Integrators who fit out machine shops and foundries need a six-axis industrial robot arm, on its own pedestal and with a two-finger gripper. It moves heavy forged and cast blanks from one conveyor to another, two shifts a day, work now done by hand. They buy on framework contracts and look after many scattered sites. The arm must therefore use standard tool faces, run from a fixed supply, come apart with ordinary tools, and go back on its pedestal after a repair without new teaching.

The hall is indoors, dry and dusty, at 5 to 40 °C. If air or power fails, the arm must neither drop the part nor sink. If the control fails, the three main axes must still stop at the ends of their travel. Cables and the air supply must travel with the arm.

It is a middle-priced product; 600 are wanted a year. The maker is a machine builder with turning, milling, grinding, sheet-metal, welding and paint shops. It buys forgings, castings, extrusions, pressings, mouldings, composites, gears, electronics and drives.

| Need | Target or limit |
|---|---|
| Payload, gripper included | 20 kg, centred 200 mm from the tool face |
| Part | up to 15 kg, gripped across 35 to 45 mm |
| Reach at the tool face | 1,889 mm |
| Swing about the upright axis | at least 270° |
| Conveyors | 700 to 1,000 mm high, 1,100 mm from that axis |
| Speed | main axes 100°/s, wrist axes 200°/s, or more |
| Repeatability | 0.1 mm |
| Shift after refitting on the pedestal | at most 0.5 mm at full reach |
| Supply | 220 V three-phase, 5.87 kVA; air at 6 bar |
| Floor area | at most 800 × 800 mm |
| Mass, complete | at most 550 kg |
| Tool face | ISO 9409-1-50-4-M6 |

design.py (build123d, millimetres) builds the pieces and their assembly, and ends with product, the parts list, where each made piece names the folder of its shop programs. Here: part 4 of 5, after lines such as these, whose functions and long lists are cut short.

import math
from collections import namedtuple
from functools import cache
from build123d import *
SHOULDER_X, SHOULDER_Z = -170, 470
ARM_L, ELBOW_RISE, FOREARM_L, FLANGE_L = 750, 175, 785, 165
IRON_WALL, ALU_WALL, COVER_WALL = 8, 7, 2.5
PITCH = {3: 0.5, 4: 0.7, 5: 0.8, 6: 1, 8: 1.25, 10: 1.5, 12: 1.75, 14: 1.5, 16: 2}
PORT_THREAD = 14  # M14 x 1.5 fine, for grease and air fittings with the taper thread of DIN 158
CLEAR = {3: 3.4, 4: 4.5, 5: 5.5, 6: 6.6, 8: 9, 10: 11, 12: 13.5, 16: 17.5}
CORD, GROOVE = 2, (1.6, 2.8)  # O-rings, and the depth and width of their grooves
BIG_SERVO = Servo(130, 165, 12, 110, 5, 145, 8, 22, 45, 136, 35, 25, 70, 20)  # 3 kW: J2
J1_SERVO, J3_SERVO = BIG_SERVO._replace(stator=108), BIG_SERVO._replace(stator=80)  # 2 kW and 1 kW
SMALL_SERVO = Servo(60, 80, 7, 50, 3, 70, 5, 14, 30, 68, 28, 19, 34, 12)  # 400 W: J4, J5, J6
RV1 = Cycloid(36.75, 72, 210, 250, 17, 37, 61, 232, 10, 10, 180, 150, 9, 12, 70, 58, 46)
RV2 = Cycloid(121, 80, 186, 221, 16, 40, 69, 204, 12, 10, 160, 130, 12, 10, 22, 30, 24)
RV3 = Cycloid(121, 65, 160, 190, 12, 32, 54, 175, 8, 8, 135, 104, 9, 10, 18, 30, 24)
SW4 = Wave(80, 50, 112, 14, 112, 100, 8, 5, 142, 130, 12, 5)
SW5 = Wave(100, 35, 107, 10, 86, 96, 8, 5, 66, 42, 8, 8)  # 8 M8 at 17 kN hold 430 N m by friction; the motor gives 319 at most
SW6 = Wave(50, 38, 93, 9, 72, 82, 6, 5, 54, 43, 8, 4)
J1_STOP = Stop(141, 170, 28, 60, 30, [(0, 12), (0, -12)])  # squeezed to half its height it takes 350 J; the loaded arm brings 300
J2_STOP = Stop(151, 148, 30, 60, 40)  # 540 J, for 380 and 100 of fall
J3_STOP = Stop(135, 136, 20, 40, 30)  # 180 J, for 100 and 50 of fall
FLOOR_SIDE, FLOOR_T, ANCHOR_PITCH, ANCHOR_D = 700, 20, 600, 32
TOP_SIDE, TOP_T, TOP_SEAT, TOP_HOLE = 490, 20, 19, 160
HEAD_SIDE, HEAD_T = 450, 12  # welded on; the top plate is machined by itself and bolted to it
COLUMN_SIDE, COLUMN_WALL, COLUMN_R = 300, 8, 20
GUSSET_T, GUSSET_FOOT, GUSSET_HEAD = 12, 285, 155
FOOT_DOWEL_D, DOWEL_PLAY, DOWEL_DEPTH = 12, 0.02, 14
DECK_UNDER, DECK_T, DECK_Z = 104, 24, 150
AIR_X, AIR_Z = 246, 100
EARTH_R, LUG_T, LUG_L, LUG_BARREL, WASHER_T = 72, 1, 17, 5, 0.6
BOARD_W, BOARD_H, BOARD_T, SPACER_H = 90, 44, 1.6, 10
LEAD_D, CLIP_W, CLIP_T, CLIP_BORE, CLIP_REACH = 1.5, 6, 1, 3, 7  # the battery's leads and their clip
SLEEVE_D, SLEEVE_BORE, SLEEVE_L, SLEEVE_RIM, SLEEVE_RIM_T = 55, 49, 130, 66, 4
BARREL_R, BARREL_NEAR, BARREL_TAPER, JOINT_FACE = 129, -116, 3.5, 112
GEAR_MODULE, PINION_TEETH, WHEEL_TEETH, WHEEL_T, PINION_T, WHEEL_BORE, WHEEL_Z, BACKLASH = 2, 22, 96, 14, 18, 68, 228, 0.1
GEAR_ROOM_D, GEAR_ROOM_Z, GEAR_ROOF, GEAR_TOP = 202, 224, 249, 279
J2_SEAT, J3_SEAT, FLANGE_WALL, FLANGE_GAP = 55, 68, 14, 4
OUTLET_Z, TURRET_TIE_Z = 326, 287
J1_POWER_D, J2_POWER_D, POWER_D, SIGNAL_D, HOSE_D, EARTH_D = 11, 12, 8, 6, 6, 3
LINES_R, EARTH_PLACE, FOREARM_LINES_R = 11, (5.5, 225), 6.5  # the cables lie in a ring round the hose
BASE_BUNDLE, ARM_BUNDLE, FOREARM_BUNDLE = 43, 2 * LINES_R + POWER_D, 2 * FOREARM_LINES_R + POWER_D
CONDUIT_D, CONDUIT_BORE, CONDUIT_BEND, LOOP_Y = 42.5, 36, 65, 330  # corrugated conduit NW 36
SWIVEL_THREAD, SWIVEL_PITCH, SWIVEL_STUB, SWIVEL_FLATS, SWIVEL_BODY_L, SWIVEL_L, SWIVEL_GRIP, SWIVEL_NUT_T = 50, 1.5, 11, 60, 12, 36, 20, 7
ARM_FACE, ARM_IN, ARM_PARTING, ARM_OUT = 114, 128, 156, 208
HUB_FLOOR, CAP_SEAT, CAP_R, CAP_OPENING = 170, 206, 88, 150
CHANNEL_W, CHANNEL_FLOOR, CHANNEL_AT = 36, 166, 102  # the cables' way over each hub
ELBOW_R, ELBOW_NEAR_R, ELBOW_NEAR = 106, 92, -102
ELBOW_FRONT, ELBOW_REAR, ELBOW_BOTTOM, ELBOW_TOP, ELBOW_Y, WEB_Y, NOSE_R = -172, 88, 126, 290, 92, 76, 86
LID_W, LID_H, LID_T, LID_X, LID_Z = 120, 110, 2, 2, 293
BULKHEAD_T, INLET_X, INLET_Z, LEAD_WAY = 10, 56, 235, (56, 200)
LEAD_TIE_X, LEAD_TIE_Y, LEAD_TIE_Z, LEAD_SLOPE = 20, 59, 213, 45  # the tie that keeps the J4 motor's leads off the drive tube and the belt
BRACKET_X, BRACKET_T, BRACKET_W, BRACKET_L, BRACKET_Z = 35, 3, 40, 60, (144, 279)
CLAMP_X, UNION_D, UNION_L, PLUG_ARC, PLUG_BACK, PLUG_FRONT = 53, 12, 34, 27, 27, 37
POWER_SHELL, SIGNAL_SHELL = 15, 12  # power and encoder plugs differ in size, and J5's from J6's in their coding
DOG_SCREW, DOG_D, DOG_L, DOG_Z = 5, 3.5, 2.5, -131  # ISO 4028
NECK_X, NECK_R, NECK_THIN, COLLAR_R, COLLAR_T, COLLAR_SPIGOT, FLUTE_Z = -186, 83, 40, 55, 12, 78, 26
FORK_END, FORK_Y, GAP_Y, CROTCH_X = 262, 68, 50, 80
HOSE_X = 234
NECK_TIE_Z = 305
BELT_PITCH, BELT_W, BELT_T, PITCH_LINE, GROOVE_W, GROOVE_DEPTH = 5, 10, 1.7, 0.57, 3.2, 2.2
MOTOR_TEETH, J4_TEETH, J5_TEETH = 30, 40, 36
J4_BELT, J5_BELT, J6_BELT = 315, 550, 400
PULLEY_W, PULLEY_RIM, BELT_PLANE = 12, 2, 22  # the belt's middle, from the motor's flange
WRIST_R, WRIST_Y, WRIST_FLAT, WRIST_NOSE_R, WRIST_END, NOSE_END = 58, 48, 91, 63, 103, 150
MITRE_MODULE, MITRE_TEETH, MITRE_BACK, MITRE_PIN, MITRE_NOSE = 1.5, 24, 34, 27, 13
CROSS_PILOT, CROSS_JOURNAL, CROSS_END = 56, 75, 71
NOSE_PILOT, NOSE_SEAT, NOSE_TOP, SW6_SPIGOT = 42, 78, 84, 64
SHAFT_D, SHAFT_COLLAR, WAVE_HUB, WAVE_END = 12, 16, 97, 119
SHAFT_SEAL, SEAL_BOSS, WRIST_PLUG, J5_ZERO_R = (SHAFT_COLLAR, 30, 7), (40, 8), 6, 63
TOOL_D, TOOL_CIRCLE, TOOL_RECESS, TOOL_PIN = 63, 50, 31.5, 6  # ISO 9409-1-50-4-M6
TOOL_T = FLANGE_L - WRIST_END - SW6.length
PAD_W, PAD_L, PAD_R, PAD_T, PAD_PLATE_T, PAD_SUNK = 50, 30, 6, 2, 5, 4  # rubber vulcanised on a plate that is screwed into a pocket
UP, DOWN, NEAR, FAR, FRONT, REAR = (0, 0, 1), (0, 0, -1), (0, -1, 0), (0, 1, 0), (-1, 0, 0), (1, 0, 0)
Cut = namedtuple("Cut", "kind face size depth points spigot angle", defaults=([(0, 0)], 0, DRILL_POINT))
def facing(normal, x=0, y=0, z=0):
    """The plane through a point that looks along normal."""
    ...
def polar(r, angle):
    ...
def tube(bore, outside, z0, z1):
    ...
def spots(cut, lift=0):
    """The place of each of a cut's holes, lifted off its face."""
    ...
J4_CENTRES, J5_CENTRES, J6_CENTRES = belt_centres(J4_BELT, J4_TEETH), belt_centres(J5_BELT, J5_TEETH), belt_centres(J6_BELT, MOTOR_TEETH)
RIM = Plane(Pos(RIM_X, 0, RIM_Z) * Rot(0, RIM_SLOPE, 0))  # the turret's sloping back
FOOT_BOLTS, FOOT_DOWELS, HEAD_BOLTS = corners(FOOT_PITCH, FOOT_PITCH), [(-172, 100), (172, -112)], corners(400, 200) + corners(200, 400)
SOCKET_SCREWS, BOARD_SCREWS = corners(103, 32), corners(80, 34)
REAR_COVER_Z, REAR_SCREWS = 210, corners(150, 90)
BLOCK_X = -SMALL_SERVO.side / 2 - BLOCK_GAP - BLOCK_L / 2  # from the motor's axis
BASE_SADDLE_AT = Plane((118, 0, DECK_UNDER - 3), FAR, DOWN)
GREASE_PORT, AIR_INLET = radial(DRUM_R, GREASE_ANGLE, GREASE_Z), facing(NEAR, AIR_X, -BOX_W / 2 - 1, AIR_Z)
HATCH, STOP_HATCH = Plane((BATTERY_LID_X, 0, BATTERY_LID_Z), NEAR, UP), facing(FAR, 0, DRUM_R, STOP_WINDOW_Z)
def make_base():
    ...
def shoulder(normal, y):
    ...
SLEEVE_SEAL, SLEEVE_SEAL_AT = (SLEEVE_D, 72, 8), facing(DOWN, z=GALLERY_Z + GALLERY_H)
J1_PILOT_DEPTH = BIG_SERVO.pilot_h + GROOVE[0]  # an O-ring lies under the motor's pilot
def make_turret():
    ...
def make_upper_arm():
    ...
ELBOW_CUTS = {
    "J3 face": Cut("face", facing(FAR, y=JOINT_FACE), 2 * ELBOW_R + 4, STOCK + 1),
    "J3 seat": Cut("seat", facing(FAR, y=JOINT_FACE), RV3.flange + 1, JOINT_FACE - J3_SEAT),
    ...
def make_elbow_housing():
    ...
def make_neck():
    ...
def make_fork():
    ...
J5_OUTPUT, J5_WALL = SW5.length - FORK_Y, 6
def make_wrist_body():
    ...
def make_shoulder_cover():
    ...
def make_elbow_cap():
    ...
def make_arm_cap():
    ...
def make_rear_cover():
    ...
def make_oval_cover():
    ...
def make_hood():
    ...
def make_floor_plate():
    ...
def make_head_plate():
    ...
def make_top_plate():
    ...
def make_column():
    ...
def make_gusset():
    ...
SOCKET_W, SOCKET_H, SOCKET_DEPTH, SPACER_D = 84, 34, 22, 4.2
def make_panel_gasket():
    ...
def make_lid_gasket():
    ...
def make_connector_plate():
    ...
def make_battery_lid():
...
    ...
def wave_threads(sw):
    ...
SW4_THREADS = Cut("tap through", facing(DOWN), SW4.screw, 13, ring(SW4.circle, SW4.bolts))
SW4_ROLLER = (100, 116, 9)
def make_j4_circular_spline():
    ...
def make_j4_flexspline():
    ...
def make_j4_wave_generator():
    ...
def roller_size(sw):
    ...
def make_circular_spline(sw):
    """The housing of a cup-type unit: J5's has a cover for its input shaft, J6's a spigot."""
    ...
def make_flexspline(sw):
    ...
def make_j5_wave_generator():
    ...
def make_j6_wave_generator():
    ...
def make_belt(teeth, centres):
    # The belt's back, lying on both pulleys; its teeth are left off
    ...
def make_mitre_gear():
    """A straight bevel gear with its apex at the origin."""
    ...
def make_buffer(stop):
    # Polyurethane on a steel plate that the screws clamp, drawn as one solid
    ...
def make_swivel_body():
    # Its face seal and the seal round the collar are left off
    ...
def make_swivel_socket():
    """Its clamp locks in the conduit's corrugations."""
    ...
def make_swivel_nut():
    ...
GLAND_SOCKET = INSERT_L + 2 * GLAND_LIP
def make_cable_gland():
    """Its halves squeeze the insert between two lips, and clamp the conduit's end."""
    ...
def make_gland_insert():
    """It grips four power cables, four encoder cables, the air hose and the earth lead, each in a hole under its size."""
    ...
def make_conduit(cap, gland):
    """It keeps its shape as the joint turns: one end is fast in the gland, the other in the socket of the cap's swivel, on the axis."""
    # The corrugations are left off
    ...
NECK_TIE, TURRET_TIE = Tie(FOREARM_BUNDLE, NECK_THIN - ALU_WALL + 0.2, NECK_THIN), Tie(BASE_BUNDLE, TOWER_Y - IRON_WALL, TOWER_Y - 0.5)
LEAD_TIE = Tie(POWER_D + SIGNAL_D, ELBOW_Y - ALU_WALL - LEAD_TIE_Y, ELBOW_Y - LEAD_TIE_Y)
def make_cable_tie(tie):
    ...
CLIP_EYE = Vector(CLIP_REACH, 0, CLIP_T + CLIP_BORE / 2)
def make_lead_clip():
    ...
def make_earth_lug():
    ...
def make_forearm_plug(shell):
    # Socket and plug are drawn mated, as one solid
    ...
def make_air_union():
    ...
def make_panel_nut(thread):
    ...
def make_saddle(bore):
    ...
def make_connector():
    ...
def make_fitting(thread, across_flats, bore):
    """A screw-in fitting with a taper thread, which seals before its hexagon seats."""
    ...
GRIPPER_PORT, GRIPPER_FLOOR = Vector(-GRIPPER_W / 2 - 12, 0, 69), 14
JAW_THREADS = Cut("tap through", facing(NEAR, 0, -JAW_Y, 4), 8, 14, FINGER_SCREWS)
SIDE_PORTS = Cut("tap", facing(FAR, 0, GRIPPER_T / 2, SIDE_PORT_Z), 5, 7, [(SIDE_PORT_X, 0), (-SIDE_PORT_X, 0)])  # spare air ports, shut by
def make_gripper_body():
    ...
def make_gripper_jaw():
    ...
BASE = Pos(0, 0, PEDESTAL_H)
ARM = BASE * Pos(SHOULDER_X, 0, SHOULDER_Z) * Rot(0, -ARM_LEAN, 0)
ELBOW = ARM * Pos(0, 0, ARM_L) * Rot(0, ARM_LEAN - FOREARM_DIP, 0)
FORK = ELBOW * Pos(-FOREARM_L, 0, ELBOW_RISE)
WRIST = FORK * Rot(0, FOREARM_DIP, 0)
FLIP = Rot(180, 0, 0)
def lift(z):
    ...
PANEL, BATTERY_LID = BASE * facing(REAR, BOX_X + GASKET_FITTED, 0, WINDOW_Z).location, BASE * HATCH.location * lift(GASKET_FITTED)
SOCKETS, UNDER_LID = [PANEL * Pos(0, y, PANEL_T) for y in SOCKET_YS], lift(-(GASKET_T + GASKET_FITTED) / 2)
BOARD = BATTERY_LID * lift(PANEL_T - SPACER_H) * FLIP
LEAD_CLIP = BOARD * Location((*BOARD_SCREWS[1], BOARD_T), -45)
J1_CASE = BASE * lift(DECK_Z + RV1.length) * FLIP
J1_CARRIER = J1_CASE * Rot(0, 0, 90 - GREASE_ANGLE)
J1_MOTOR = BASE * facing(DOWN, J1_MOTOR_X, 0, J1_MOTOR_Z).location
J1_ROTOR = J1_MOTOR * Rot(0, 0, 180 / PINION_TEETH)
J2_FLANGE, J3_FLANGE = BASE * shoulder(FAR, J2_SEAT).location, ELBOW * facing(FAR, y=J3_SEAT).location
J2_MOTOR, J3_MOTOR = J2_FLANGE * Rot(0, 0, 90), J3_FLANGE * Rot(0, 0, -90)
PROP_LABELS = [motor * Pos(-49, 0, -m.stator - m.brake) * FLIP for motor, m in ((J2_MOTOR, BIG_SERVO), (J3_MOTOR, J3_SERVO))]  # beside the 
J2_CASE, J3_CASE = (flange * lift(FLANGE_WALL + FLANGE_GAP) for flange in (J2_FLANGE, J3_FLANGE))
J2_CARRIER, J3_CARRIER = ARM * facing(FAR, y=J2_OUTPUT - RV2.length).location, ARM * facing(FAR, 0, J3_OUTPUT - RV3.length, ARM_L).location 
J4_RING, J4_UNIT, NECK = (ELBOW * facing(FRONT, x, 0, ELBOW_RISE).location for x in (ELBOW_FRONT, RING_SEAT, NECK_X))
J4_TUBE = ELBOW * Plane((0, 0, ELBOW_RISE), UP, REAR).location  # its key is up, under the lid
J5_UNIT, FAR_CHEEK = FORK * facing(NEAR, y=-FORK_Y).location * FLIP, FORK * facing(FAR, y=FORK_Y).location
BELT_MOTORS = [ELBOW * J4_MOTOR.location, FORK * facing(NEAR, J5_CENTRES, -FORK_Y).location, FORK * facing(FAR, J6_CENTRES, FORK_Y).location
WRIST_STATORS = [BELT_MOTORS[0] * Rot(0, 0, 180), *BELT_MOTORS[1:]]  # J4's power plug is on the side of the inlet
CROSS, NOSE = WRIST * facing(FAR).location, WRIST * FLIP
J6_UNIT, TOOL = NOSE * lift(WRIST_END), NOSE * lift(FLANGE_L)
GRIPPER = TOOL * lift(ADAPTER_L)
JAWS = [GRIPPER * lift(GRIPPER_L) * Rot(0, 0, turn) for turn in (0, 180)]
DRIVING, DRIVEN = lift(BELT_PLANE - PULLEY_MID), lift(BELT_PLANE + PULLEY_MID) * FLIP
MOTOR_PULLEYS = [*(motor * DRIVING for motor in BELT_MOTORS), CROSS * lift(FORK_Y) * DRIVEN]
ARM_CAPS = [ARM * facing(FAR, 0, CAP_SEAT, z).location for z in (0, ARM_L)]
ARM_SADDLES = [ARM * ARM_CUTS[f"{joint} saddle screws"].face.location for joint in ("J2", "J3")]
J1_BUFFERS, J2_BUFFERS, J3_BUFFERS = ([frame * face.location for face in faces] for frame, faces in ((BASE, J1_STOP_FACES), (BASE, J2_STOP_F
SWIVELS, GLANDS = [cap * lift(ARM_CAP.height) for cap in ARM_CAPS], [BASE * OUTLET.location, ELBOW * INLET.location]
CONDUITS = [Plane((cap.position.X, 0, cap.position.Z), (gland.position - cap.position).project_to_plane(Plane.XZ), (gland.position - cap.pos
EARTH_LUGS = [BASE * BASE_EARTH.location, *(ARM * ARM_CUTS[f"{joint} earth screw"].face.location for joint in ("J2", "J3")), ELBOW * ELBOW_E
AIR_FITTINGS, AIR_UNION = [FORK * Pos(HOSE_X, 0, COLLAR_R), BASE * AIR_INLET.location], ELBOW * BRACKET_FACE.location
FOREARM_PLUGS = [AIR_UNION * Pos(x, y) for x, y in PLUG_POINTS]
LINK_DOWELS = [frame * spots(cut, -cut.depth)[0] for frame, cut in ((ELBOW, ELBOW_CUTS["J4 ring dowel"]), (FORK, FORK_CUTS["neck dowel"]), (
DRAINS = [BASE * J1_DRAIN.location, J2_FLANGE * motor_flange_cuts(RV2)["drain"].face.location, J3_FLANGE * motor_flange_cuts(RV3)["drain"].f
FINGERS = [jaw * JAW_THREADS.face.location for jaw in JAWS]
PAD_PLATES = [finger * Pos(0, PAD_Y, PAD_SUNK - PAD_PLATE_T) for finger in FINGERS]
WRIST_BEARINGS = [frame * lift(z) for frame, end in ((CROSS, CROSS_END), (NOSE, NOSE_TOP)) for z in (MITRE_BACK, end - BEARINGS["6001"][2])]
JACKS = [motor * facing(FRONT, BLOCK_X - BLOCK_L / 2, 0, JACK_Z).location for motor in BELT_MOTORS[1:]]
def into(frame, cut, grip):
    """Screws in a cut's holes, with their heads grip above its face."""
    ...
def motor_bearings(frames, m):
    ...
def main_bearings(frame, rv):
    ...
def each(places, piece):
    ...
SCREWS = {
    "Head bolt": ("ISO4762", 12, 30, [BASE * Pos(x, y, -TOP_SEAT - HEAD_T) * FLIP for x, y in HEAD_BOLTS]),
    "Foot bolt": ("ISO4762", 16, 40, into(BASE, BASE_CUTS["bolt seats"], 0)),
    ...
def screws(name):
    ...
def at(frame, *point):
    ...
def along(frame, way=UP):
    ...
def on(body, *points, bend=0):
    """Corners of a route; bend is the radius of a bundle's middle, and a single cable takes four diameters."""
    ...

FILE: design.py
def beside(trunk, side):
    """One cable's corners in a bundle; side is its place at the start, from the bundle's middle."""
    ways = [(b[1] - a[1]).normalized() for a, b in zip(trunk, trunk[1:])]
    found = []
    for (body, point, bend), a, b in zip(trunk, ways[:1] + ways, ways + ways[-1:]):
        mitre, turn = side - a * (side.dot(b) / (1 + a.dot(b))), a.cross(b).length
        found.append((body, point + mitre, bend - side.dot(b) / turn if turn > 0.01 else 0))
        side = mitre - b * mitre.dot(b)
    return found


# The middles of the three bundles: from the elbow down to the turret's tie, from there round a slack loop in the base, and along J4
BUNDLE_Y, CHANNEL_Y, SADDLE_Z = HUB_FLOOR + ARM_BUNDLE / 2, (CHANNEL_FLOOR + ARM_OUT - IRON_WALL) / 2, BASE_SADDLE_AT.origin.Z - BASE_BUNDLE / 2
RING_Y, SLACK_LOOP, SLACK_Z = (BASE_BUNDLE - ARM_BUNDLE) / 2, 114, 38
LEAD_LOOP_Y, LEAD_LOOP_Z = 62, 16
ARM_TRUNK = (
    on("elbow", (INLET_X, ELBOW_Y, INLET_Z), (INLET_X, LOOP_Y, INLET_Z), (0, LOOP_Y, 0), bend=CONDUIT_BEND)
    + on("upper arm", (0, BUNDLE_Y, ARM_L), (0, BUNDLE_Y, ARM_L - 58), (0, CHANNEL_Y, ARM_L - 78), (0, CHANNEL_Y, 78), (0, BUNDLE_Y, 58), (0, BUNDLE_Y, 0), bend=37)
    + on("turret", (SHOULDER_X, LOOP_Y, SHOULDER_Z), (0, LOOP_Y, OUTLET_Z), bend=CONDUIT_BEND) + on("turret", (0, RING_Y, OUTLET_Z), (0, RING_Y, TURRET_TIE_Z), bend=38)
)
BASE_TRUNK = on("turret", (0, 0, TURRET_TIE_Z)) + on(
    "base", (0, 0, SLACK_Z), (-SLACK_LOOP, 0, SLACK_Z), (-SLACK_LOOP, SLACK_LOOP, SLACK_Z), (10, SLACK_LOOP, SLACK_Z), (80, 0, SADDLE_Z), (175, 0, SADDLE_Z), bend=54,
)
FOREARM_TRUNK = on("elbow", (94, -62, ELBOW_RISE - 13), (94, 0, ELBOW_RISE), (0, 0, ELBOW_RISE), bend=32) + on("forearm", (278, 0, 0))


def in_arm(radius, angle):
    """A line's corners from the elbow's inlet to the turret's tie."""
    x, z = polar(radius, angle - 22.5)
    return beside(ARM_TRUNK, along(ELBOW, (x, 0, z)))


def in_base(route):
    """A route that has reached the turret's tie, carried on to behind the base's saddle."""
    return route + beside(BASE_TRUNK, route[-1][1] - BASE_TRUNK[0][1])[1:]


def to_socket(route, socket):
    """On through the base, fanning out to the back of a connector."""
    route = in_base(route)
    side = route[-1][1] - BASE_TRUNK[-1][1]
    return route + [("base", at(socket, 2 * side.Y, side.Z, -SOCKET_DEPTH - lead), 0) for lead in (16, 0)]


def insert_place(gland, corner):
    """A gland's insert, turned to the bundle as it passes that corner of its route."""
    x, y = ((in_arm(1, angle)[corner][1] - ARM_TRUNK[corner][1]).project_to_plane(Plane.XZ) for angle in (0, 90))
    return Plane(at(gland, 0, 0, GLAND_SOCKET / 2), x, x.cross(y)).location


INSERTS = [insert_place(GLANDS[0], -2), insert_place(GLANDS[1], 0)]


def cable(d, finish, route):
    """A cable along a route's corners, each rounded as far as its legs allow."""
    legs = [b[1] - a[1] for a, b in zip(route, route[1:])]
    wanted = [0, *((bend or 4 * d) * math.tan(math.radians(a.get_angle(b) / 2)) for (_, _, bend), a, b in zip(route[1:], legs, legs[1:])), 0]
    share = [min(1, (leg.length - 0.5) / (a + b + 0.01)) for leg, a, b in zip(legs, wanted, wanted[1:])]
    through = [[*route[0][:2], legs[0].normalized()]]
    for k, (body, point, _) in enumerate(route[1:-1]):
        a, b, back = legs[k].normalized(), legs[k + 1].normalized(), wanted[k + 1] * min(share[k : k + 2])
        through += [[body, point - a * back, a], [body, point + b * back, b]] if back > 0.5 else [[body, point, a]]
    return {"d": d, "finish": finish, "through": through + [[*route[-1][:2], legs[-1].normalized()]]}


def from_lug(body, lug):
    return [(body, at(lug, LUG_L + lead, 0, LUG_BARREL / 2), 0) for lead in (0, 11)]


def from_motor(body, motor, m, side, way, lead, *corners):
    """The start of a motor's power and brake cable (side 1) or encoder cable (side -1), which leaves its plug along way."""
    plug = plug_at(m, side)
    return [(body, at(motor, way * (m.plug / 2 + step), plug.Y, plug.Z), 0) for step in (0, lead)] + on(body, *corners)


def battery_lead(finish, side):
    """From the board's plug through its clip, and round a service loop that hangs in the connector box: the lid comes off and lies beside the base, still plugged in."""
    points = [at(BOARD, 0, 15, BOARD_T + 2), at(BOARD, 0, 15, 22), *(at(LEAD_CLIP, CLIP_EYE.X, y, z) for y, z in ((10, 22 - BOARD_T), (10, CLIP_EYE.Z), (-10, CLIP_EYE.Z), (-10, 24)))]
    ends = [at(SOCKETS[1], x, 13, -SOCKET_DEPTH - lead) for x, lead in ((LEAD_LOOP_Y, 16), (36, 16), (36, 0))]
    loop = on("base", (195, LEAD_LOOP_Y, 112), (195, LEAD_LOOP_Y, LEAD_LOOP_Z), (ends[0].X, LEAD_LOOP_Y, LEAD_LOOP_Z), bend=20)
    route = beside([("base", p, 6.5) for p in points] + loop + [("base", p, 10) for p in ends], along(BOARD, (side * LEAD_D / 2, 0, 0)))
    return cable(LEAD_D, finish, [("base", at(BOARD, side * 1.25, 15, BOARD_T + 2), 0), *route[1:]])

def harness():
    finishes, sizes, sockets = {1: "black rubber", -1: "dark grey plastic"}, {1: POWER_D, -1: SIGNAL_D}, {1: SOCKETS[0], -1: SOCKETS[1]}
    j4, j5, j6 = WRIST_STATORS

    def turret_cable(d, motor, m, side, way, lead, corners, angle, z):
        x, y = polar((BASE_BUNDLE - d) / 2, angle)
        return cable(d, finishes[side], to_socket(from_motor("turret", motor, m, side, way, lead, *corners, (x, y, z), (x, y, TURRET_TIE_Z)), sockets[side]))

    def down_the_arm(start, radius, angle, lead):
        route = in_arm(radius, angle)
        return start + [("elbow", route[0][1] - Vector(0, lead, 0), 0)] + route[1:]

    def elbow_cable(motor, m, side, way, lead, corners, angle):
        return cable(sizes[side], finishes[side], to_socket(down_the_arm(from_motor("elbow", motor, m, side, way, lead, *corners), LINES_R, angle, 33), sockets[side]))

    def j4_cable(side, lead, corners, x, angle):
        """From x on, the two lie side by side: through the bulkhead, then up through their tie to the inlet."""
        y, z = LEAD_TIE_Y + side * (LEAD_TIE.bore - sizes[side]) / 2, LEAD_WAY[1]
        foot = LEAD_TIE_X - (LEAD_TIE_Z - z) / math.tan(math.radians(LEAD_SLOPE))
        start = from_motor("elbow", j4, SMALL_SERVO, side, 1, lead, *corners, (x, y, z), (foot, y, z))
        return cable(sizes[side], finishes[side], to_socket(down_the_arm(start, LINES_R, angle, ELBOW_Y - y), sockets[side]))

    def on_bracket(place, *zs):
        return [("elbow", at(place, 0, 0, z), 0) for z in zs]

    def plug_cable(k, side):
        return cable(sizes[side], finishes[side], to_socket(down_the_arm(on_bracket(FOREARM_PLUGS[k], -PLUG_FRONT, -PLUG_FRONT - 11), LINES_R, 45 * (k - 1), 11), sockets[side]))

    def along_j4(place, back, lead, angle):
        return (on_bracket(place, back, back + lead) + beside(FOREARM_TRUNK, along(ELBOW * Rot(102, 0, 0), (*polar(FOREARM_LINES_R, angle), 0))))[::-1]

    def forearm_cable(motor, side, corners, k, lead, angle):
        return cable(sizes[side], finishes[side], from_motor("forearm", motor, SMALL_SERVO, side, 1, 14, *corners) + along_j4(FOREARM_PLUGS[k], PLUG_BACK, lead, angle))

    hose = [
        ["forearm", at(FORK, HOSE_X, 0, COLLAR_R + 14), along(FORK)], ["forearm", at(WRIST, 65, 0, 222), FRONT],
        ["wrist", at(WRIST, -188, 0, -110), DOWN], ["flange", at(GRIPPER, *GRIPPER_PORT), REAR],
    ]
    earth, socket_back = in_arm(*EARTH_PLACE), -SOCKET_DEPTH
    return [
        turret_cable(SIGNAL_D, J1_MOTOR, J1_SERVO, -1, -1, 80, [], 332, 355),
        turret_cable(J1_POWER_D, J1_MOTOR, J1_SERVO, 1, -1, 95, [], 293, 320),
        turret_cable(J2_POWER_D, J2_MOTOR, BIG_SERVO, 1, 1, 50, [(-135, -127, 378), (-135, -50, 378)], 246, 378),
        turret_cable(SIGNAL_D, J2_MOTOR, BIG_SERVO, -1, 1, 38, [(-118, -127, 362), (-118, -50, 362)], 206, 362),
        elbow_cable(J3_MOTOR, J3_SERVO, 1, 1, 70, [(57, 40, 128)], 270),
        elbow_cable(J3_MOTOR, J3_SERVO, -1, 1, 75, [(47, 40, 118)], 225),
        j4_cable(-1, 23, [(-112, 55, 216), (-55, 55, 215)], -20, 135),
        j4_cable(1, 30, [], -62, 180),
        *[plug_cable(k, side) for k, side in enumerate((-1, 1, -1, 1))],
        forearm_cable(j5, -1, [(245, 16, -14)], 2, 44, 0),
        forearm_cable(j5, 1, [(245, 16, 14)], 1, 36, 72),
        forearm_cable(j6, -1, [(182, -33, 40), (220, -16, 33)], 0, 28, 144),
        forearm_cable(j6, 1, [(182, -33, -40), (220, -16, -33)], 3, 49, 288),
        cable(HOSE_D, "blue plastic", in_base(down_the_arm(on_bracket(AIR_UNION, -UNION_L / 2, -UNION_L), 0, 0, 11)) + on("base", (205, -48, AIR_Z), (AIR_X, -48, AIR_Z), (AIR_X, AIR_INLET.origin.Y + 9, AIR_Z))),
        cable(HOSE_D, "blue plastic", on("forearm", (HOSE_X, 0, COLLAR_R - 9), (HOSE_X, 0, 0)) + along_j4(AIR_UNION, UNION_L / 2, 54, 216)),
        {"d": 8, "finish": "white plastic", "through": hose},
        battery_lead("red plastic", -1),
        battery_lead("black plastic", 1),
        *[cable(EARTH_D, "green plastic", route) for route in (
            from_lug("base", EARTH_LUGS[0]) + on("base", (-34, -36, 84), (60, -38, 60)) + [("base", at(SOCKETS[0], -38, 0, socket_back - lead), 0) for lead in (16, 0)],
            to_socket(from_lug("upper arm", EARTH_LUGS[1]) + [("upper arm", Vector(earth[8][1].X, CAP_SEAT, earth[8][1].Z), 0)] + earth[9:], SOCKETS[0]),
            from_lug("elbow", EARTH_LUGS[3]) + down_the_arm([], *EARTH_PLACE, 22)[:3] + [("upper arm", Vector(earth[3][1].X, CAP_SEAT, earth[3][1].Z), 0)] + from_lug("upper arm", EARTH_LUGS[2])[::-1],
        )],
    ]


if __name__ == "__main__":
    assembly = Compound(children=[
        Pos() * make_floor_plate(),  # Floor plate-1
        Location((0, 0, FLOOR_T), 45) * make_column(),  # Column-1
        *each([Rot(0, 0, 45 + 90 * k) * facing(NEAR, COLUMN_SIDE / 2, GUSSET_T / 2, FLOOR_T).location for k in range(4)], make_gusset()),  # Gusset
        BASE * lift(-TOP_SEAT - HEAD_T) * make_head_plate(),  # Head plate-1
        BASE * lift(-TOP_SEAT) * make_top_plate(),  # Top plate-1
        *each([BASE * Pos(x, y, -12) for x, y in FOOT_DOWELS], make_pin(FOOT_DOWEL_D, 24)),  # Foot dowel
        BASE * make_base(),  # Base-1
        BASE * GREASE_PORT.location * lift(-2) * make_fitting(PORT_THREAD, 19, 2),  # Grease nipple-1
        BASE * BASE_SADDLE_AT.location * make_saddle(BASE_BUNDLE),  # Base saddle-1
        BASE * STOP_HATCH.location * make_stop_cover(),  # Stop cover-1
        PANEL * make_connector_plate(),  # Connector plate-1
        PANEL * UNDER_LID * make_panel_gasket(),  # Panel gasket-1
        SOCKETS[0] * make_connector(),  # Connector-1
        SOCKETS[1] * make_connector(),  # Encoder connector-1
        BATTERY_LID * make_battery_lid(),  # Battery lid-1
        BATTERY_LID * UNDER_LID * make_lid_gasket(),  # Lid gasket-1
        *each(EARTH_LUGS, make_earth_lug()),  # Earth lug
        *each(EARTH_LUGS, tube(5.3, 10, LUG_T, LUG_T + WASHER_T)),  # Toothed washer
        *each([BOARD * Pos(x, y, -SPACER_H) for x, y in BOARD_SCREWS], tube(3, SPACER_D, 0, SPACER_H)),  # Standoff
        BOARD * make_battery_board(),  # Battery board-1
        LEAD_CLIP * make_lead_clip(),  # Lead clip-1
        BASE * lift(DECK_Z - SLEEVE_RIM_T) * make_cable_sleeve(),  # Cable sleeve-1
        BASE * lift(DECK_Z - SLEEVE_RIM_T + GROOVE[0] / 2) * make_o_ring(63),  # Sleeve O ring-1
        J1_CASE * make_reducer_case(RV1),  # J1 reducer case-1
        *main_bearings(J1_CASE, RV1),  # J1 main bearing
        J1_CASE * lift(RV1.case_l) * FLIP * make_lip_seal(RV1.carrier, RV1.carrier + 10, 4.5),  # J1 output seal-1
        J1_CASE * lift(6) * make_o_ring(RV1.spigot - GROOVE[0]),  # J1 case O ring-1
        J1_CARRIER * make_carrier(RV1),  # J1 carrier-1
        J1_CARRIER * lift(RV1.length - GROOVE[0] / 2) * make_o_ring(RV1.out_circle - 22),  # J1 carrier O ring-1
        *each([J1_CARRIER * place for place in disc_places(RV1)], make_cycloid_disc(RV1)),  # J1 cycloid disc
        *each([J1_CARRIER * Pos(x, y) for x, y in crank_points(RV1)], make_crank(RV1)),  # J1 crank
        J1_CASE * make_input_hub(),  # J1 input gear-1
        BASE * lift(WHEEL_Z) * make_centre_gear(),  # Centre gear-1
        BASE * lift(GEAR_ROOF) * make_bearing_ring("6713", False),  # Gear bearing inner-1
        BASE * lift(GEAR_ROOF) * make_bearing_ring("6713", True),  # Gear bearing outer-1
        BASE * make_turret(),  # Turret-1
        BASE * SLEEVE_SEAL_AT.location * lift(-SLEEVE_SEAL[2]) * make_lip_seal(*SLEEVE_SEAL),  # Sleeve seal-1
        J1_MOTOR * make_j1_stator(),  # J1 stator-1
        J1_MOTOR * make_lip_seal(*MOTOR_SEAL),  # J1 rotor seal-1
        J1_MOTOR * lift(J1_PILOT_DEPTH - GROOVE[0] / 2) * make_o_ring(J1_SERVO.pilot - CORD),  # Pilot O ring-1
        J1_ROTOR * make_rotor(J1_SERVO),  # J1 rotor-1
        J1_MOTOR * make_brake(J1_SERVO),  # J1 brake-1
        J1_MOTOR * make_encoder(J1_SERVO),  # J1 encoder-1
        *motor_bearings([J1_MOTOR], J1_SERVO),  # J1 rotor bearing
        J1_ROTOR * make_pinion(),  # Pinion-1
        J1_ROTOR * lift(BIG_SERVO.shaft_l) * tube(CLEAR[6], 28, 0, 2),  # Pinion washer-1
        J2_FLANGE * make_j2_motor_flange(),  # J2 motor flange-1
        J2_MOTOR * make_stator(BIG_SERVO),  # J2 stator-1
        J2_MOTOR * make_rotor(BIG_SERVO),  # J2 rotor-1
        J2_MOTOR * make_brake(BIG_SERVO),  # J2 brake-1
        J2_MOTOR * make_encoder(BIG_SERVO),  # J2 encoder-1
        *motor_bearings([J2_MOTOR], BIG_SERVO),  # J2 rotor bearing
        J2_MOTOR * lift(FLANGE_WALL + FLANGE_GAP) * make_input_gear(RV2),  # J2 input gear-1
        J2_CASE * make_reducer_case(RV2),  # J2 reducer case-1
        *main_bearings(J2_CASE, RV2),  # J2 main bearing
        J2_CASE * lift(RV2.case_l) * FLIP * make_lip_seal(RV2.carrier, RV2.carrier + 10, 4.5),  # J2 output seal-1
        J2_CASE * lift(6) * make_o_ring(RV2.spigot - GROOVE[0]),  # J2 case O ring-1
        J2_CARRIER * make_carrier(RV2),  # J2 carrier-1
        J2_CARRIER * lift(RV2.length - GROOVE[0] / 2) * make_o_ring(RV2.out_circle - 22),  # J2 carrier O ring-1
        *each([J2_CARRIER * place for place in disc_places(RV2)], make_cycloid_disc(RV2)),  # J2 cycloid disc
        *each([J2_CARRIER * Pos(x, y) for x, y in crank_points(RV2)], make_crank(RV2)),  # J2 crank
        BASE * RIM.location * make_hood(),  # Hood-1
        BASE * shoulder(NEAR, BARREL_NEAR).location * make_shoulder_cover(),  # Shoulder cover-1
        ARM * make_upper_arm(),  # Upper arm-1
        *each(ARM_SADDLES, make_saddle(ARM_BUNDLE)),  # Arm saddle
        *each(ARM_CAPS, make_arm_cap()),  # Arm cap
        *each(SWIVELS, make_swivel_body()),  # Swivel body
        *each(SWIVELS, make_swivel_socket()),  # Swivel socket
        *each([swivel * lift(-COVER_WALL - SWIVEL_NUT_T) for swivel in SWIVELS], make_swivel_nut()),  # Swivel nut
        *each(GLANDS, make_cable_gland()),  # Cable gland
        *each(INSERTS, make_gland_insert()),  # Gland insert
        CONDUITS[0] * make_conduit(ARM_CAPS[0], GLANDS[0]),  # J2 conduit-1
        CONDUITS[1] * make_conduit(ARM_CAPS[1], GLANDS[1]),  # J3 conduit-1
        ELBOW * make_plug_bracket(),  # Plug bracket-1
        *each(into(ELBOW, ELBOW_CUTS["bracket screws"], 0), tube(CLEAR[4], 10, 0, BRACKET_X)),  # Bracket spacer
        ELBOW * BRACKET_CLAMP.location * make_saddle(FOREARM_BUNDLE),  # Bracket saddle-1
        FOREARM_PLUGS[0] * make_forearm_plug(SIGNAL_SHELL),  # J6 signal plug-1
        FOREARM_PLUGS[1] * make_forearm_plug(POWER_SHELL),  # J5 power plug-1
        FOREARM_PLUGS[2] * make_forearm_plug(SIGNAL_SHELL),  # J5 signal plug-1
        FOREARM_PLUGS[3] * make_forearm_plug(POWER_SHELL),  # J6 power plug-1
        *each(FOREARM_PLUGS[::2], make_panel_nut(SIGNAL_SHELL)),  # Small panel nut
        *each(FOREARM_PLUGS[1::2], make_panel_nut(POWER_SHELL)),  # Panel nut
        AIR_UNION * make_air_union(),  # Air union-1
        AIR_UNION * make_panel_nut(UNION_D),  # Union nut-1
        NECK * lift(NECK_TIE_Z) * make_cable_tie(NECK_TIE),  # Cable tie-1
        BASE * Location((0, 0, TURRET_TIE_Z), 90) * make_cable_tie(TURRET_TIE),  # Bundle tie-1
        ELBOW * Pos(LEAD_TIE_X, LEAD_TIE_Y, LEAD_TIE_Z) * Rot(0, 90 - LEAD_SLOPE, 90) * make_cable_tie(LEAD_TIE),  # Lead tie-1
        *each(J1_BUFFERS, make_buffer(J1_STOP)),  # Buffer
        *each(J2_BUFFERS, make_buffer(J2_STOP)),  # J2 buffer
        *each(J3_BUFFERS, make_buffer(J3_STOP)),  # J3 buffer
        *each(LINK_DOWELS, make_pin(5, 16)),  # Link dowel
        *each([flange * lift(FLANGE_WALL - INPUT_SEAL[2]) for flange in (J2_FLANGE, J3_FLANGE)], make_lip_seal(*INPUT_SEAL)),  # Input seal
        ELBOW * make_elbow_housing(),  # Elbow housing-1
        J3_FLANGE * make_j3_motor_flange(),  # J3 motor flange-1
        J3_MOTOR * make_stator(J3_SERVO),  # J3 stator-1
        J3_MOTOR * make_rotor(J3_SERVO),  # J3 rotor-1
        J3_MOTOR * make_brake(J3_SERVO),  # J3 brake-1
        J3_MOTOR * make_encoder(J3_SERVO),  # J3 encoder-1
        *motor_bearings([J3_MOTOR], J3_SERVO),  # J3 rotor bearing
        *each(PROP_LABELS, make_prop_label()),  # Prop label
        J3_MOTOR * lift(FLANGE_WALL + FLANGE_GAP) * make_input_gear(RV3),  # J3 input gear-1
        J3_CASE * make_reducer_case(RV3),  # J3 reducer case-1
        *main_bearings(J3_CASE, RV3),  # J3 main bearing
        J3_CASE * lift(RV3.case_l) * FLIP * make_lip_seal(RV3.carrier, RV3.carrier + 10, 4.5),  # J3 output seal-1
        J3_CASE * lift(6) * make_o_ring(RV3.spigot - GROOVE[0]),  # J3 case O ring-1
        J3_CARRIER * make_carrier(RV3),  # J3 carrier-1
        J3_CARRIER * lift(RV3.length - GROOVE[0] / 2) * make_o_ring(RV3.out_circle - 22),  # J3 carrier O ring-1
        *each([J3_CARRIER * place for place in disc_places(RV3)], make_cycloid_disc(RV3)),  # J3 cycloid disc
        *each([J3_CARRIER * Pos(x, y) for x, y in crank_points(RV3)], make_crank(RV3)),  # J3 crank
        ELBOW * facing(NEAR, y=ELBOW_NEAR).location * make_elbow_cap(),  # Elbow cap-1
        ELBOW * facing(REAR, ELBOW_REAR, 0, REAR_COVER_Z).location * make_rear_cover(),  # Rear cover-1
        ELBOW * Pos(LID_X, 0, LID_Z) * make_elbow_lid(),  # Elbow lid-1
        J4_RING * make_j4_ring(),  # J4 ring-1
        J4_UNIT * make_j4_circular_spline(),  # J4 circular spline-1
        J4_UNIT * make_j4_flexspline(),  # J4 flexspline-1
        J4_UNIT * make_j4_wave_generator(),  # J4 wave generator-1
        J4_UNIT * lift(35) * make_unit_bearing(*SW4_ROLLER),  # J4 crossed roller bearing-1
        J4_TUBE * make_drive_tube(),  # Drive tube-1
        J4_TUBE * make_key(*TUBE_KEY),  # Tube key-1
        J4_TUBE * lift(TUBE_SHOULDER) * make_bearing_ring("6809", False),  # Tube bearing inner-1
        J4_TUBE * lift(TUBE_SHOULDER) * make_bearing_ring("6809", True),  # Tube bearing outer-1
        J4_TUBE * DRIVEN * make_j4_pulley(),  # J4 pulley-1
        J4_TUBE * make_guard_tube(),  # Guard tube-1
        J4_TUBE * lift(GUARD_BEARING_Z) * make_bearing_ring("6706", False),  # Guard bearing inner-1
        J4_TUBE * lift(GUARD_BEARING_Z) * make_bearing_ring("6706", True),  # Guard bearing outer-1
        *each(WRIST_STATORS, make_stator(SMALL_SERVO)),  # Wrist stator
        *each(BELT_MOTORS, make_rotor(SMALL_SERVO)),  # Wrist rotor
        *each(WRIST_STATORS, make_brake(SMALL_SERVO)),  # Wrist brake
        *each(WRIST_STATORS, make_encoder(SMALL_SERVO)),  # Wrist encoder
        *motor_bearings(BELT_MOTORS, SMALL_SERVO),  # Wrist rotor bearing
        *each(BELT_MOTORS, make_motor_plate()),  # Motor plate
        *each(MOTOR_PULLEYS, make_motor_pulley()),  # Motor pulley
        BELT_MOTORS[0] * lift(BELT_PLANE) * make_belt(J4_TEETH, J4_CENTRES),  # J4 belt-1
        BELT_MOTORS[1] * lift(BELT_PLANE) * make_belt(J5_TEETH, J5_CENTRES),  # J5 belt-1
        BELT_MOTORS[2] * lift(BELT_PLANE) * make_belt(MOTOR_TEETH, J6_CENTRES),  # J6 belt-1
        *each([motor * Pos(BLOCK_X, 0) for motor in BELT_MOTORS[1:]], make_tension_block()),  # Tension block
        *each(JACKS, make_lock_nut()),  # Lock nut
        NECK * make_neck(),  # Neck-1
        FORK * make_fork(),  # Fork-1
        *each(AIR_FITTINGS, make_fitting(PORT_THREAD, 17, 6)),  # Air fitting
        *each([J5_UNIT * FLIP, FAR_CHEEK], make_oval_cover()),  # Oval cover
        J5_UNIT * make_circular_spline(SW5),  # J5 circular spline-1
        CROSS * lift(-FORK_Y) * make_flexspline(SW5),  # J5 flexspline-1
        J5_UNIT * make_j5_wave_generator(),  # J5 wave generator-1
        J5_UNIT * lift(SW5.length - 14) * make_unit_bearing(*roller_size(SW5)),  # J5 crossed roller bearing-1
        J5_UNIT * FLIP * DRIVEN * make_j5_pulley(),  # J5 pulley-1
        FAR_CHEEK * FLIP * make_bearing_ring("6815", False),  # Cheek bearing inner-1
        FAR_CHEEK * FLIP * make_bearing_ring("6815", True),  # Cheek bearing outer-1
        WRIST * make_wrist_body(),  # Wrist body-1
        CROSS * lift(J5_OUTPUT + J5_WALL) * make_pressure_ring(),  # Pressure ring-1
        CROSS * make_cross_cartridge(),  # Cross cartridge-1
        NOSE * make_nose_cartridge(),  # Nose cartridge-1
        CROSS * make_cross_shaft(),  # Cross shaft-1
        NOSE * make_nose_shaft(),  # Nose shaft-1
        CROSS * make_key(CROSS_SHAFT.d, (CROSS_SHAFT.seat + CROSS_SHAFT.end) / 2, CROSS_SHAFT.key_l),  # Cross key-1
        NOSE * make_key(NOSE_SHAFT.d, (NOSE_SHAFT.seat + NOSE_SHAFT.end) / 2, NOSE_SHAFT.key_l),  # Nose key-1
        *each(WRIST_BEARINGS, make_bearing_ring("6001", False)),  # Shaft bearing inner
        *each(WRIST_BEARINGS, make_bearing_ring("6001", True)),  # Shaft bearing outer
        *each([frame * lift(end + SEAL_BOSS[1]) * FLIP for frame, end in ((CROSS, CROSS_END), (NOSE, NOSE_TOP))], make_lip_seal(*SHAFT_SEAL)),  # Shaft seal
        *each([CROSS, NOSE], make_mitre_gear()),  # Mitre gear
        *each([frame * facing(REAR, -12, 0, MITRE_PIN).location for frame in (CROSS, NOSE)], make_pin(4, 24)),  # Mitre pin
        J6_UNIT * make_circular_spline(SW6),  # J6 circular spline-1
        J6_UNIT * make_flexspline(SW6),  # J6 flexspline-1
        J6_UNIT * make_j6_wave_generator(),  # J6 wave generator-1
        NOSE * lift(WAVE_END) * tube(CLEAR[4], 18, 0, 2),  # J6 input washer-1
        J6_UNIT * lift(SW6.length - 14) * make_unit_bearing(*roller_size(SW6)),  # J6 crossed roller bearing-1
        J6_UNIT * make_nose_ring(),  # Nose ring-1
        NOSE * lift(NOSE_END) * FLIP * make_lip_seal(*TOOL_SEAL),  # Flange seal-1
        TOOL * lift(-TOOL_T) * make_tool_flange(),  # Tool flange-1

        TOOL * Pos(TOOL_CIRCLE / 2, 0, -7) * make_pin(TOOL_PIN, 14),  # Tool pin-1
        TOOL * make_gripper_adapter(),  # Gripper adapter-1
        GRIPPER * make_gripper_body(),  # Gripper body-1
        *each(JAWS, make_gripper_jaw()),  # Gripper jaw
        *each(FINGERS, make_finger()),  # Finger
        *each(PAD_PLATES, make_pad_plate()),  # Pad plate
        *each([place * lift(-PAD_T) for place in PAD_PLATES], make_grip_pad()),  # Grip pad
        *screws("Head bolt"),  # Head bolt
        *screws("Foot bolt"),  # Foot bolt
        *screws("Panel screw"),  # Panel screw
        *screws("Battery lid screw"),  # Battery lid screw
        *screws("Stop cover screw"),  # Stop cover screw
        *screws("Earth screw"),  # Earth screw
        *screws("Gland screw"),  # Gland screw
        *screws("Drain plug"),  # Drain plug
        *screws("Connector screw"),  # Connector screw
        *screws("Board screw"),  # Board screw
        *screws("Base saddle screw"),  # Base saddle screw
        *screws("J1 carrier bolt"),  # J1 carrier bolt
        *screws("J1 case bolt"),  # J1 case bolt
        *screws("Centre gear screw"),  # Centre gear screw
        *screws("Pinion screw"),  # Pinion screw
        *screws("J1 motor screw"),  # J1 motor screw
        *screws("J2 motor screw"),  # J2 motor screw
        *screws("J2 case bolt"),  # J2 case bolt
        *screws("J2 input screw"),  # J2 input screw
        *screws("J2 carrier bolt"),  # J2 carrier bolt
        *screws("Hood screw"),  # Hood screw
        *screws("Shoulder cover screw"),  # Shoulder cover screw
        *screws("Buffer screw"),  # Buffer screw
        *screws("Grease plug"),  # Grease plug
        *screws("Arm saddle screw"),  # Arm saddle screw
        *screws("Arm cap screw"),  # Arm cap screw
        *screws("J3 carrier bolt"),  # J3 carrier bolt
        *screws("J3 motor screw"),  # J3 motor screw
        *screws("J3 case bolt"),  # J3 case bolt
        *screws("J3 input screw"),  # J3 input screw
        *screws("Elbow cap screw"),  # Elbow cap screw
        *screws("Rear cover screw"),  # Rear cover screw
        *screws("Lid screw"),  # Lid screw
        *screws("J4 ring screw"),  # J4 ring screw
        *screws("J4 spline screw"),  # J4 spline screw
        *screws("Tube set screw"),  # Tube set screw
        *screws("J4 set screw"),  # J4 set screw
        *screws("Bracket screw"),  # Bracket screw
        *screws("Bracket saddle screw"),  # Bracket saddle screw
        *screws("Key set screw"),  # Key set screw
        *screws("Tension screw"),  # Tension screw
        *screws("Neck screw"),  # Neck screw
        *screws("Collar screw"),  # Collar screw
        *screws("J5 spline screw"),  # J5 spline screw
        *screws("J5 output screw"),  # J5 output screw
        *screws("Near cover screw"),  # Near cover screw
        *screws("Far cover screw"),  # Far cover screw
        *screws("Cross cartridge screw"),  # Cross cartridge screw
        *screws("Nose cartridge screw"),  # Nose cartridge screw
        *screws("J6 input screw"),  # J6 input screw
        *screws("Wrist plug"),  # Wrist plug
        *screws("J6 spline screw"),  # J6 spline screw
        *screws("Nose ring screw"),  # Nose ring screw
        *screws("Flange screw"),  # Flange screw
        *screws("Adapter screw"),  # Adapter screw
        *screws("Gripper screw"),  # Gripper screw
        *screws("Port screw"),  # Port screw
        *screws("Pad screw"),  # Pad screw
        *screws("Finger screw"),  # Finger screw
        *screws("J4 motor screw"),  # J4 motor screw
        *screws("J4 plate screw"),  # J4 plate screw
        *screws("J5 motor screw"),  # J5 motor screw
        *screws("J5 plate screw"),  # J5 plate screw
        *screws("J6 motor screw"),  # J6 motor screw
        *screws("J6 plate screw"),  # J6 plate screw
        *screws("J5 block screw"),  # J5 block screw
        *screws("J6 block screw"),  # J6 block screw
    ])

    COUNTS = {name: len(row[-1]) for name, row in SCREWS.items()} | {"Gusset": 4, "Foot dowel": 2, "Standoff": 4, "Arm saddle": 2, "Arm cap": 2, "Tension block": 2, "Lock nut": 2, "Oval cover": 2, "Gripper jaw": 2}
    COUNTS |= {"Buffer": 2, "J2 buffer": 2, "J3 buffer": 2, "Bracket spacer": 2, "Panel nut": 2, "Small panel nut": 2, "Swivel body": 2, "Swivel nut": 2}
    COUNTS |= {f"{joint} {part}": count for joint in ("J1", "J2", "J3") for part, count in (("main bearing", 2), ("cycloid disc", 2), ("crank", 3), ("rotor bearing", 2))}

    def copies(*names):
        """All the copies of each piece named, or the one copy whose number is given."""
        return [copy for name in names for copy in ([name] if name[-1].isdigit() else [f"{name}-{k + 1}" for k in range(COUNTS.get(name, 1))])]

    def case_of(joint):
        return [f"{joint} {part}" for part in ("reducer case", "main bearing", "output seal", "case O ring")]

    def carrier_of(joint):
        return [f"{joint} {part}" for part in ("carrier", "cycloid disc", "crank", "carrier O ring")]

    def stator_of(joint):
        if joint in ("J1", "J2", "J3"):
            return [f"{joint} {part}" for part in ("stator", "brake", "encoder", "rotor bearing")]
        k = int(joint[1]) - 3
        return [f"Wrist stator-{k}", f"Wrist brake-{k}", f"Wrist encoder-{k}", f"Wrist rotor bearing-{2 * k - 1}", f"Wrist rotor bearing-{2 * k}"]

    def wave_unit(joint):
        return [f"{joint} {part}" for part in ("circular spline", "flexspline", "wave generator", "crossed roller bearing")]

    def earth_point(k):
        return [f"Earth lug-{k}", f"Toothed washer-{k}", f"Earth screw-{k}"]

    def threads(cut):
        return [{"male": False, "d": cut.size, "pitch": PITCH[cut.size], "from": a.position, "to": b.position} for a, b in zip(spots(cut), spots(cut, -cut.depth))]

    def made(material, finish, *names):
        return {name: {"folder": name.lower().replace(" ", "_"), "material": material, "finish": finish} for name in names}

    def bought(name, grams, material="steel", finish="steel", **more):
        return {"bought": name, "grams": grams, "material": material, "finish": finish, **more}

    def rubber(name, grams, material="rubber NBR"):
        return bought(name, grams, material, "black rubber")

    def servo_pieces(joint, rating, m, stator, rotor, brake, encoder, bearing):
        name = f"AC servo motor 220 V {rating} at {"2000 rpm, 3000" if m.side > 60 else "3000 rpm, 5000"} rpm at most, with 24 V brake{", shaft seal" * (m is J1_SERVO)} and absolute encoder"
        end = {"threads": threads(Cut("tap", facing(UP, z=m.shaft_l), 6, 16))} if m.shaft > 20 else {}
        return {
            f"{joint} stator": bought(name, stator, finish="black paint"), f"{joint} rotor": bought(name, rotor, **end), f"{joint} brake": bought(name, brake, finish="dark grey paint"),
            f"{joint} encoder": bought(name, encoder, "aluminium", "black plastic"), f"{joint} rotor bearing": bought(name, bearing),
        }

    def cycloid_pieces(joint, size, rv, case, carrier, bearing, disc, crank, gear):
        name = f"two-stage cycloidal reducer, size {size}, ratio {rv.ratio}"
        return {
            f"{joint} reducer case": bought(name, case, finish="blackened steel"), f"{joint} carrier": bought(name, carrier, threads=threads(carrier_threads(rv))),
            f"{joint} main bearing": bought(name, bearing), f"{joint} cycloid disc": bought(name, disc), f"{joint} crank": bought(name, crank), f"{joint} input gear": bought(name, gear),
            f"{joint} output seal": rubber(name, 20), f"{joint} case O ring": rubber(name, 2), f"{joint} carrier O ring": rubber(name, 1),
        }

    def wave_pieces(joint, size, sw, spline, flexspline, generator, bearing):
        name = f"strain wave reducer unit, size {size}, ratio {sw.ratio}"
        return {
            f"{joint} circular spline": bought(name, spline), f"{joint} flexspline": bought(name, flexspline, threads=threads(wave_threads(sw))),
            f"{joint} wave generator": bought(name, generator), f"{joint} crossed roller bearing": bought(name, bearing),
        }

    def stand_off_tie(tie, grams):
        name = f"releasable cable tie on a steel stand-off M6 x {tie.wall - tie.bore / 2:.0f}"
        return bought(name, grams, finish="zinc steel", threads=[{"male": True, "d": 6, "pitch": PITCH[6], "from": [tie.wall, 0, 0], "to": [tie.tip, 0, 0]}])

    def thread(male, d, pitch, z0, z1):
        return [{"male": male, "d": d, "pitch": pitch, "from": [0, 0, z0], "to": [0, 0, z1]}]

    def fitting(name, grams):
        return bought(name, grams, "brass", "chrome", threads=thread(True, PORT_THREAD, PITCH[PORT_THREAD], 1, -9))

    def forearm_plug(shell, kind, grams):
        return bought(f"screened metal circular connector M{shell}, panel socket with keyed plug, {kind}", grams, "zinc", "chrome", threads=thread(True, shell, 1, -BRACKET_T, PLUG_BACK))

    def buffer(stop, grams):
        return rubber(f"polyurethane stop buffer {stop.width} x {stop.length} x {stop.height}, 95 Shore A, on a steel plate", grams, "TPU")

    PLUG_NUTS = {"J6 signal plug": "Small panel nut-1", "J5 power plug": "Panel nut-1", "J5 signal plug": "Small panel nut-2", "J6 power plug": "Panel nut-2"}
    GRIPPER_UNIT = "pneumatic parallel gripper actuator, tandem bore 50, spring closing with 500 N a jaw, opened by 6 bar"
    PAD_UNIT = f"gripper pad {PAD_W} x {PAD_L}, NBR of 80 Shore A vulcanised on a steel plate with two M4 threads"
    SWIVEL_UNIT = "sealed swivel fitting M50 x 1.5 with conduit clamp NW 36, IP66"
    RED, BLACK = "#d6244c paint", "black paint"
    pieces = {
        **made("mild steel S235", BLACK, "Floor plate", "Column", "Gusset", "Head plate", "Top plate"),
        **made("cast iron", BLACK, "Base"),
        **made("ductile iron", RED, "Turret", "Upper arm"),
        **made("aluminium A356", RED, "Elbow housing", "Neck", "Fork", "Wrist body"),
        **made("ABS", "black plastic", "Hood", "Shoulder cover", "Arm cap", "Elbow cap", "Rear cover", "Oval cover"),
        **made("mild steel S235", BLACK, "Connector plate", "Battery lid", "Stop cover"),
        **made("steel DC01", "zinc steel", "Elbow lid", "Plug bracket"),
        **made("rubber NBR", "black rubber", "Panel gasket", "Lid gasket"),
        **made("mild steel S235", "zinc steel", "Motor plate", "Tension block"),
        **made("FR4", "green plastic", "Battery board"),
        **made("case-hardening steel 16MnCr5", "steel", "Pinion", "Centre gear"),
        **made("steel C45", "blackened steel", "Cable sleeve", "Drive tube", "Pressure ring"),
        **made("alloy steel 42CrMo4", "blackened steel", "Cross shaft", "Nose shaft", "Tool flange"),
        **made("aluminium 6061-T6", "aluminium", "J2 motor flange", "J3 motor flange", "Guard tube", "Motor pulley", "J4 pulley", "J5 pulley", "Cross cartridge", "Nose cartridge"),
        **made("aluminium 6061-T6", BLACK, "J4 ring", "Gripper adapter", "Finger"),
        **made("aluminium 6061-T6", RED, "Nose ring"),
        **servo_pieces("J1", "2 kW, 9.55 N m", J1_SERVO, 4300, 2000, 1500, 250, 170),
        **servo_pieces("J2", "3 kW, 14.3 N m", BIG_SERVO, 5900, 2900, 1500, 250, 170),
        **servo_pieces("J3", "1 kW, 4.77 N m", J3_SERVO, 2800, 1300, 1400, 250, 170),
        **servo_pieces("Wrist", "400 W, 1.27 N m", SMALL_SERVO, 720, 340, 380, 60, 25),
        **cycloid_pieces("J1", "100C, hollow", RV1, 5600, 6000, 260, 1500, 250, 1100),
        **cycloid_pieces("J2", "125N", RV2, 4100, 4400, 220, 1800, 360, 280),
        **cycloid_pieces("J3", "40E", RV3, 2900, 3400, 190, 780, 250, 230),
        **wave_pieces("J4", "32, hollow", SW4, 1250, 1000, 650, 200),
        **wave_pieces("J5", "25, high torque, with input shaft", SW5, 880, 380, 250, 90),
        **wave_pieces("J6", "20, high torque", SW6, 560, 240, 120, 60),
        "J4 belt": rubber(f"timing belt HTD {J4_BELT}-5M-{BELT_W}", 12, "rubber CR"),
        "J5 belt": rubber(f"timing belt HTD {J5_BELT}-5M-{BELT_W}", 22, "rubber CR"),
        "J6 belt": rubber(f"timing belt HTD {J6_BELT}-5M-{BELT_W}", 15, "rubber CR"),
        "Mitre gear": bought("hardened mitre bevel gear, module 1.5, 24 teeth, bore 12", 65),
        "Shaft bearing inner": {"bought": "BEARING 6001"},
        "Shaft bearing outer": {"bought": "BEARING 6001"},
        "Gear bearing inner": bought("ball bearing 6713, 65 x 80 x 7", 28),
        "Gear bearing outer": bought("ball bearing 6713, 65 x 80 x 7", 45),
        "Tube bearing inner": bought("ball bearing 6809-2RS, 45 x 58 x 7", 15),
        "Tube bearing outer": bought("ball bearing 6809-2RS, 45 x 58 x 7", 25),
        "Guard bearing inner": bought("ball bearing 6706-ZZ, 30 x 37 x 4", 3),
        "Guard bearing outer": bought("ball bearing 6706-ZZ, 30 x 37 x 4", 5),
        "Cheek bearing inner": bought("ball bearing 6815-2RS, 75 x 95 x 10", 55),
        "Cheek bearing outer": bought("ball bearing 6815-2RS, 75 x 95 x 10", 95),
        "Sleeve seal": rubber("radial shaft seal 55 x 72 x 8", 22),
        "Input seal": rubber("radial shaft seal 36 x 52 x 7", 13, "rubber FKM"),
        "Flange seal": rubber("radial shaft seal 63 x 80 x 8", 25),
        "Shaft seal": rubber("radial shaft seal 16 x 30 x 7", 6, "rubber FKM"),
        "Sleeve O ring": rubber("O-ring 61 x 2", 1),
        "Pilot O ring": rubber("O-ring 106 x 2", 1),
        "Swivel body": bought(SWIVEL_UNIT, 30, "PA6", "black plastic", threads=thread(True, SWIVEL_THREAD, SWIVEL_PITCH, 0, -SWIVEL_STUB)),
        "Swivel socket": bought(SWIVEL_UNIT, 28, "PA6", "black plastic"),
        "Swivel nut": bought("gland lock nut M50 x 1.5", 10, "PA6-GF30", "black plastic", threads=thread(False, SWIVEL_THREAD, SWIVEL_PITCH, 0, SWIVEL_NUT_T)),
        "Cable gland": bought("split flanged multi-cable gland with strain relief and conduit clamp NW 36", 55, "PA6-GF30", "black plastic"),
        "Gland insert": rubber("split flanged multi-cable gland with strain relief and conduit clamp NW 36", 9, "TPE"),
        **{f"{joint} conduit": bought("corrugated conduit NW 36", 80, "PA6", "black plastic") for joint in ("J2", "J3")},
        "Cable tie": stand_off_tie(NECK_TIE, 10),
        "J5 power plug": forearm_plug(POWER_SHELL, "coding 1, 630 V, 14 A, leading earth contact", 55),
        "J6 power plug": forearm_plug(POWER_SHELL, "coding 2, 630 V, 14 A, leading earth contact", 55),
        "J5 signal plug": forearm_plug(SIGNAL_SHELL, "A-coded, 8 poles, 30 V, 2 A", 38),
        "J6 signal plug": forearm_plug(SIGNAL_SHELL, "X-coded, 8 poles, 50 V, 0.5 A", 38),
        "Panel nut": bought("thin panel nut M15 x 1", 4, "brass", "chrome", threads=thread(False, POWER_SHELL, 1, 0, 4)),
        "Small panel nut": bought("thin panel nut M12 x 1", 3, "brass", "chrome", threads=thread(False, SIGNAL_SHELL, 1, 0, 4)),
        "Air union": bought("push-in bulkhead air union M12 x 1, 6 mm hose", 20, "brass", "chrome", threads=thread(True, UNION_D, 1, -BRACKET_T, UNION_L / 2)),
        "Union nut": bought("thin panel nut M12 x 1", 3, "brass", "chrome", threads=thread(False, UNION_D, 1, 0, 4)),
        "Bracket spacer": bought(f"spacer sleeve 4.5 x 10 x {BRACKET_X}", 17, finish="zinc steel"),
        "Lead clip": bought(f"nylon P-clip {CLIP_BORE} mm, for M3", 0.2, "PA6", "white plastic"),
        "Prop label": bought("self-adhesive aluminium warning label 50 x 22, to prop the arm before the motor screws are loosened, for 1059 N m at J2 and 406 N m at J3", 1.5, "aluminium", "#f2c200 paint"),
        "Earth lug": bought("earth ring terminal M5, 2.5 mm2", 2, "copper", "zinc steel"),
        "Toothed washer": bought("serrated lock washer DIN 6798 A 5.3", 0.3),
        "Bundle tie": stand_off_tie(TURRET_TIE, 35),
        "Lead tie": stand_off_tie(LEAD_TIE, 9),
        "Buffer": buffer(J1_STOP, 110),
        "J2 buffer": buffer(J2_STOP, 130),
        "J3 buffer": buffer(J3_STOP, 45),
        "Base saddle": bought(f"two-hole cable saddle {BASE_BUNDLE}", 17, finish="zinc steel"),
        "Arm saddle": bought(f"two-hole cable saddle {ARM_BUNDLE}", 12, finish="zinc steel"),
        "Bracket saddle": bought(f"two-hole cable saddle {FOREARM_BUNDLE:g}", 9, finish="zinc steel"),
        "Connector": bought("heavy-duty panel connector, size 16B, 40 contacts of 16 A, 500 V, with earth terminals and flange gasket", 330, "aluminium", "grey paint"),
        "Encoder connector": bought("heavy-duty screened panel connector, size 16B, 40 contacts of 10 A, coded, with flange gasket", 310, "aluminium", "grey paint"),
        "Grease nipple": fitting("grease nipple M14 x 1.5", 32),
        "Air fitting": fitting("push-in bulkhead air fitting M14 x 1.5, 8 to 6 mm hose", 25),
        "Pinion washer": bought("shaft end washer 6.6 x 28 x 2", 9),
        "J6 input washer": bought("shaft end washer 4.5 x 18 x 2", 4),
        "Tube key": bought("parallel key DIN 6885 A 4 x 4 x 12", 1.5),
        "Cross key": bought("parallel key DIN 6885 A 5 x 5 x 10", 2),
        "Nose key": bought("parallel key DIN 6885 A 4 x 4 x 16", 2),
        "Standoff": {"bought": f"STANDOFF M3x{SPACER_H}"},
        "Foot dowel": {"bought": "ISO2338 12x24"},
        "Link dowel": {"bought": "ISO2338 5x16"},
        "Mitre pin": {"bought": "ISO2338 4x24"},
        "Tool pin": {"bought": "ISO2338 6x14"},  # of tolerance h8, so that it slides; the pressed pins are m6
        "Lock nut": {"bought": "ISO4032 M4"},
        "Gripper body": bought(GRIPPER_UNIT, 1500, "aluminium", "#2b2a2e paint", threads=threads(SIDE_PORTS)),
        "Gripper jaw": bought(GRIPPER_UNIT, 220, finish="blackened steel", threads=threads(JAW_THREADS)),
        "Pad plate": bought(PAD_UNIT, 56, finish="blackened steel", threads=threads(PAD_THREADS)),
        "Grip pad": rubber(PAD_UNIT, 4),
        **{name: {"bought": f"{standard} M{d}x{length}"} for name, (standard, d, length, _) in SCREWS.items()},
        "J5 output screw": bought("low head socket cap screw DIN 7984 M8 x 18, class 10.9", 10, finish="blackened steel", threads=thread(True, SW5.out_screw, PITCH[SW5.out_screw], 0, -18)),
        "Tube set screw": bought("dog-point set screw ISO 4028 M5 x 8", 0.8, threads=thread(True, DOG_SCREW, PITCH[DOG_SCREW], 0, DOG_L - 8)),
    }
    for name in ("Hood", "Shoulder cover", "Arm cap", "Elbow cap", "Rear cover", "Lid", "Near cover", "Far cover", "Port", "Pad"):
        pieces[f"{name} screw"]["finish"] = "zinc steel"
    pieces["J1 rotor seal"] = rubber(pieces["J1 stator"]["bought"], 7, "rubber FKM")
    pieces["J1 input gear"]["threads"] = threads(HUB_THREADS)
    pieces["J4 circular spline"]["threads"] = threads(SW4_THREADS)

    def hinge(name, on_body, moves, frame, span=None):
        return {"name": name, "type": "hinge", "on": on_body, "moves": moves, "at": frame.position, "axis": along(frame), **({"range": span} if span else {})}

    def put(*names, frame=None, way=UP, travel=80):
        """One step of the assembly: the pieces come in from that way of that frame."""
        return {"put": list(names) if names[0][0] == "@" else copies(*names), **({"from": along(frame, way), "travel": travel} if frame else {})}

    def from_the_side(name, rise, out=90):
        """Screws that are brought in beside a wider part and then turned down."""
        places = SCREWS[name][-1]
        middle = sum((place.position for place in places), Vector()) / len(places)
        return [{"put": [copy], "path": [along(place) * rise, (place.position - middle).normalized() * out]} for copy, place in zip(copies(name), places)]

    def group(name, *steps):
        return {"group": name, "steps": list(steps)}

    def main_drive(joint, frame):
        """Flange and reducer go into the barrel from the far side. The motor gets its input gear at the bench, and goes in and out with it from the near side, turned by hand into mesh."""
        k = int(joint[1])
        return [
            group(f"{joint} flange", put(f"{joint} motor flange"), put(f"Input seal-{k - 1}", frame=frame), put(f"Drain plug-{k}", frame=DRAINS[k - 1])),
            put(f"@{joint} flange", frame=frame, travel=160),
            put(*case_of(joint), *carrier_of(joint), frame=frame, travel=160),
            put(f"{joint} case bolt", frame=frame, travel=160),
            group(f"{joint} motor", put(*stator_of(joint), f"{joint} rotor"), put(f"{joint} input gear", frame=frame), put(f"{joint} input screw", frame=frame), put(f"Prop label-{k - 1}", frame=frame, way=DOWN)),
            put(f"@{joint} motor", frame=frame, way=DOWN, travel=380),
            put(f"{joint} motor screw", frame=frame, way=DOWN, travel=300),
        ]
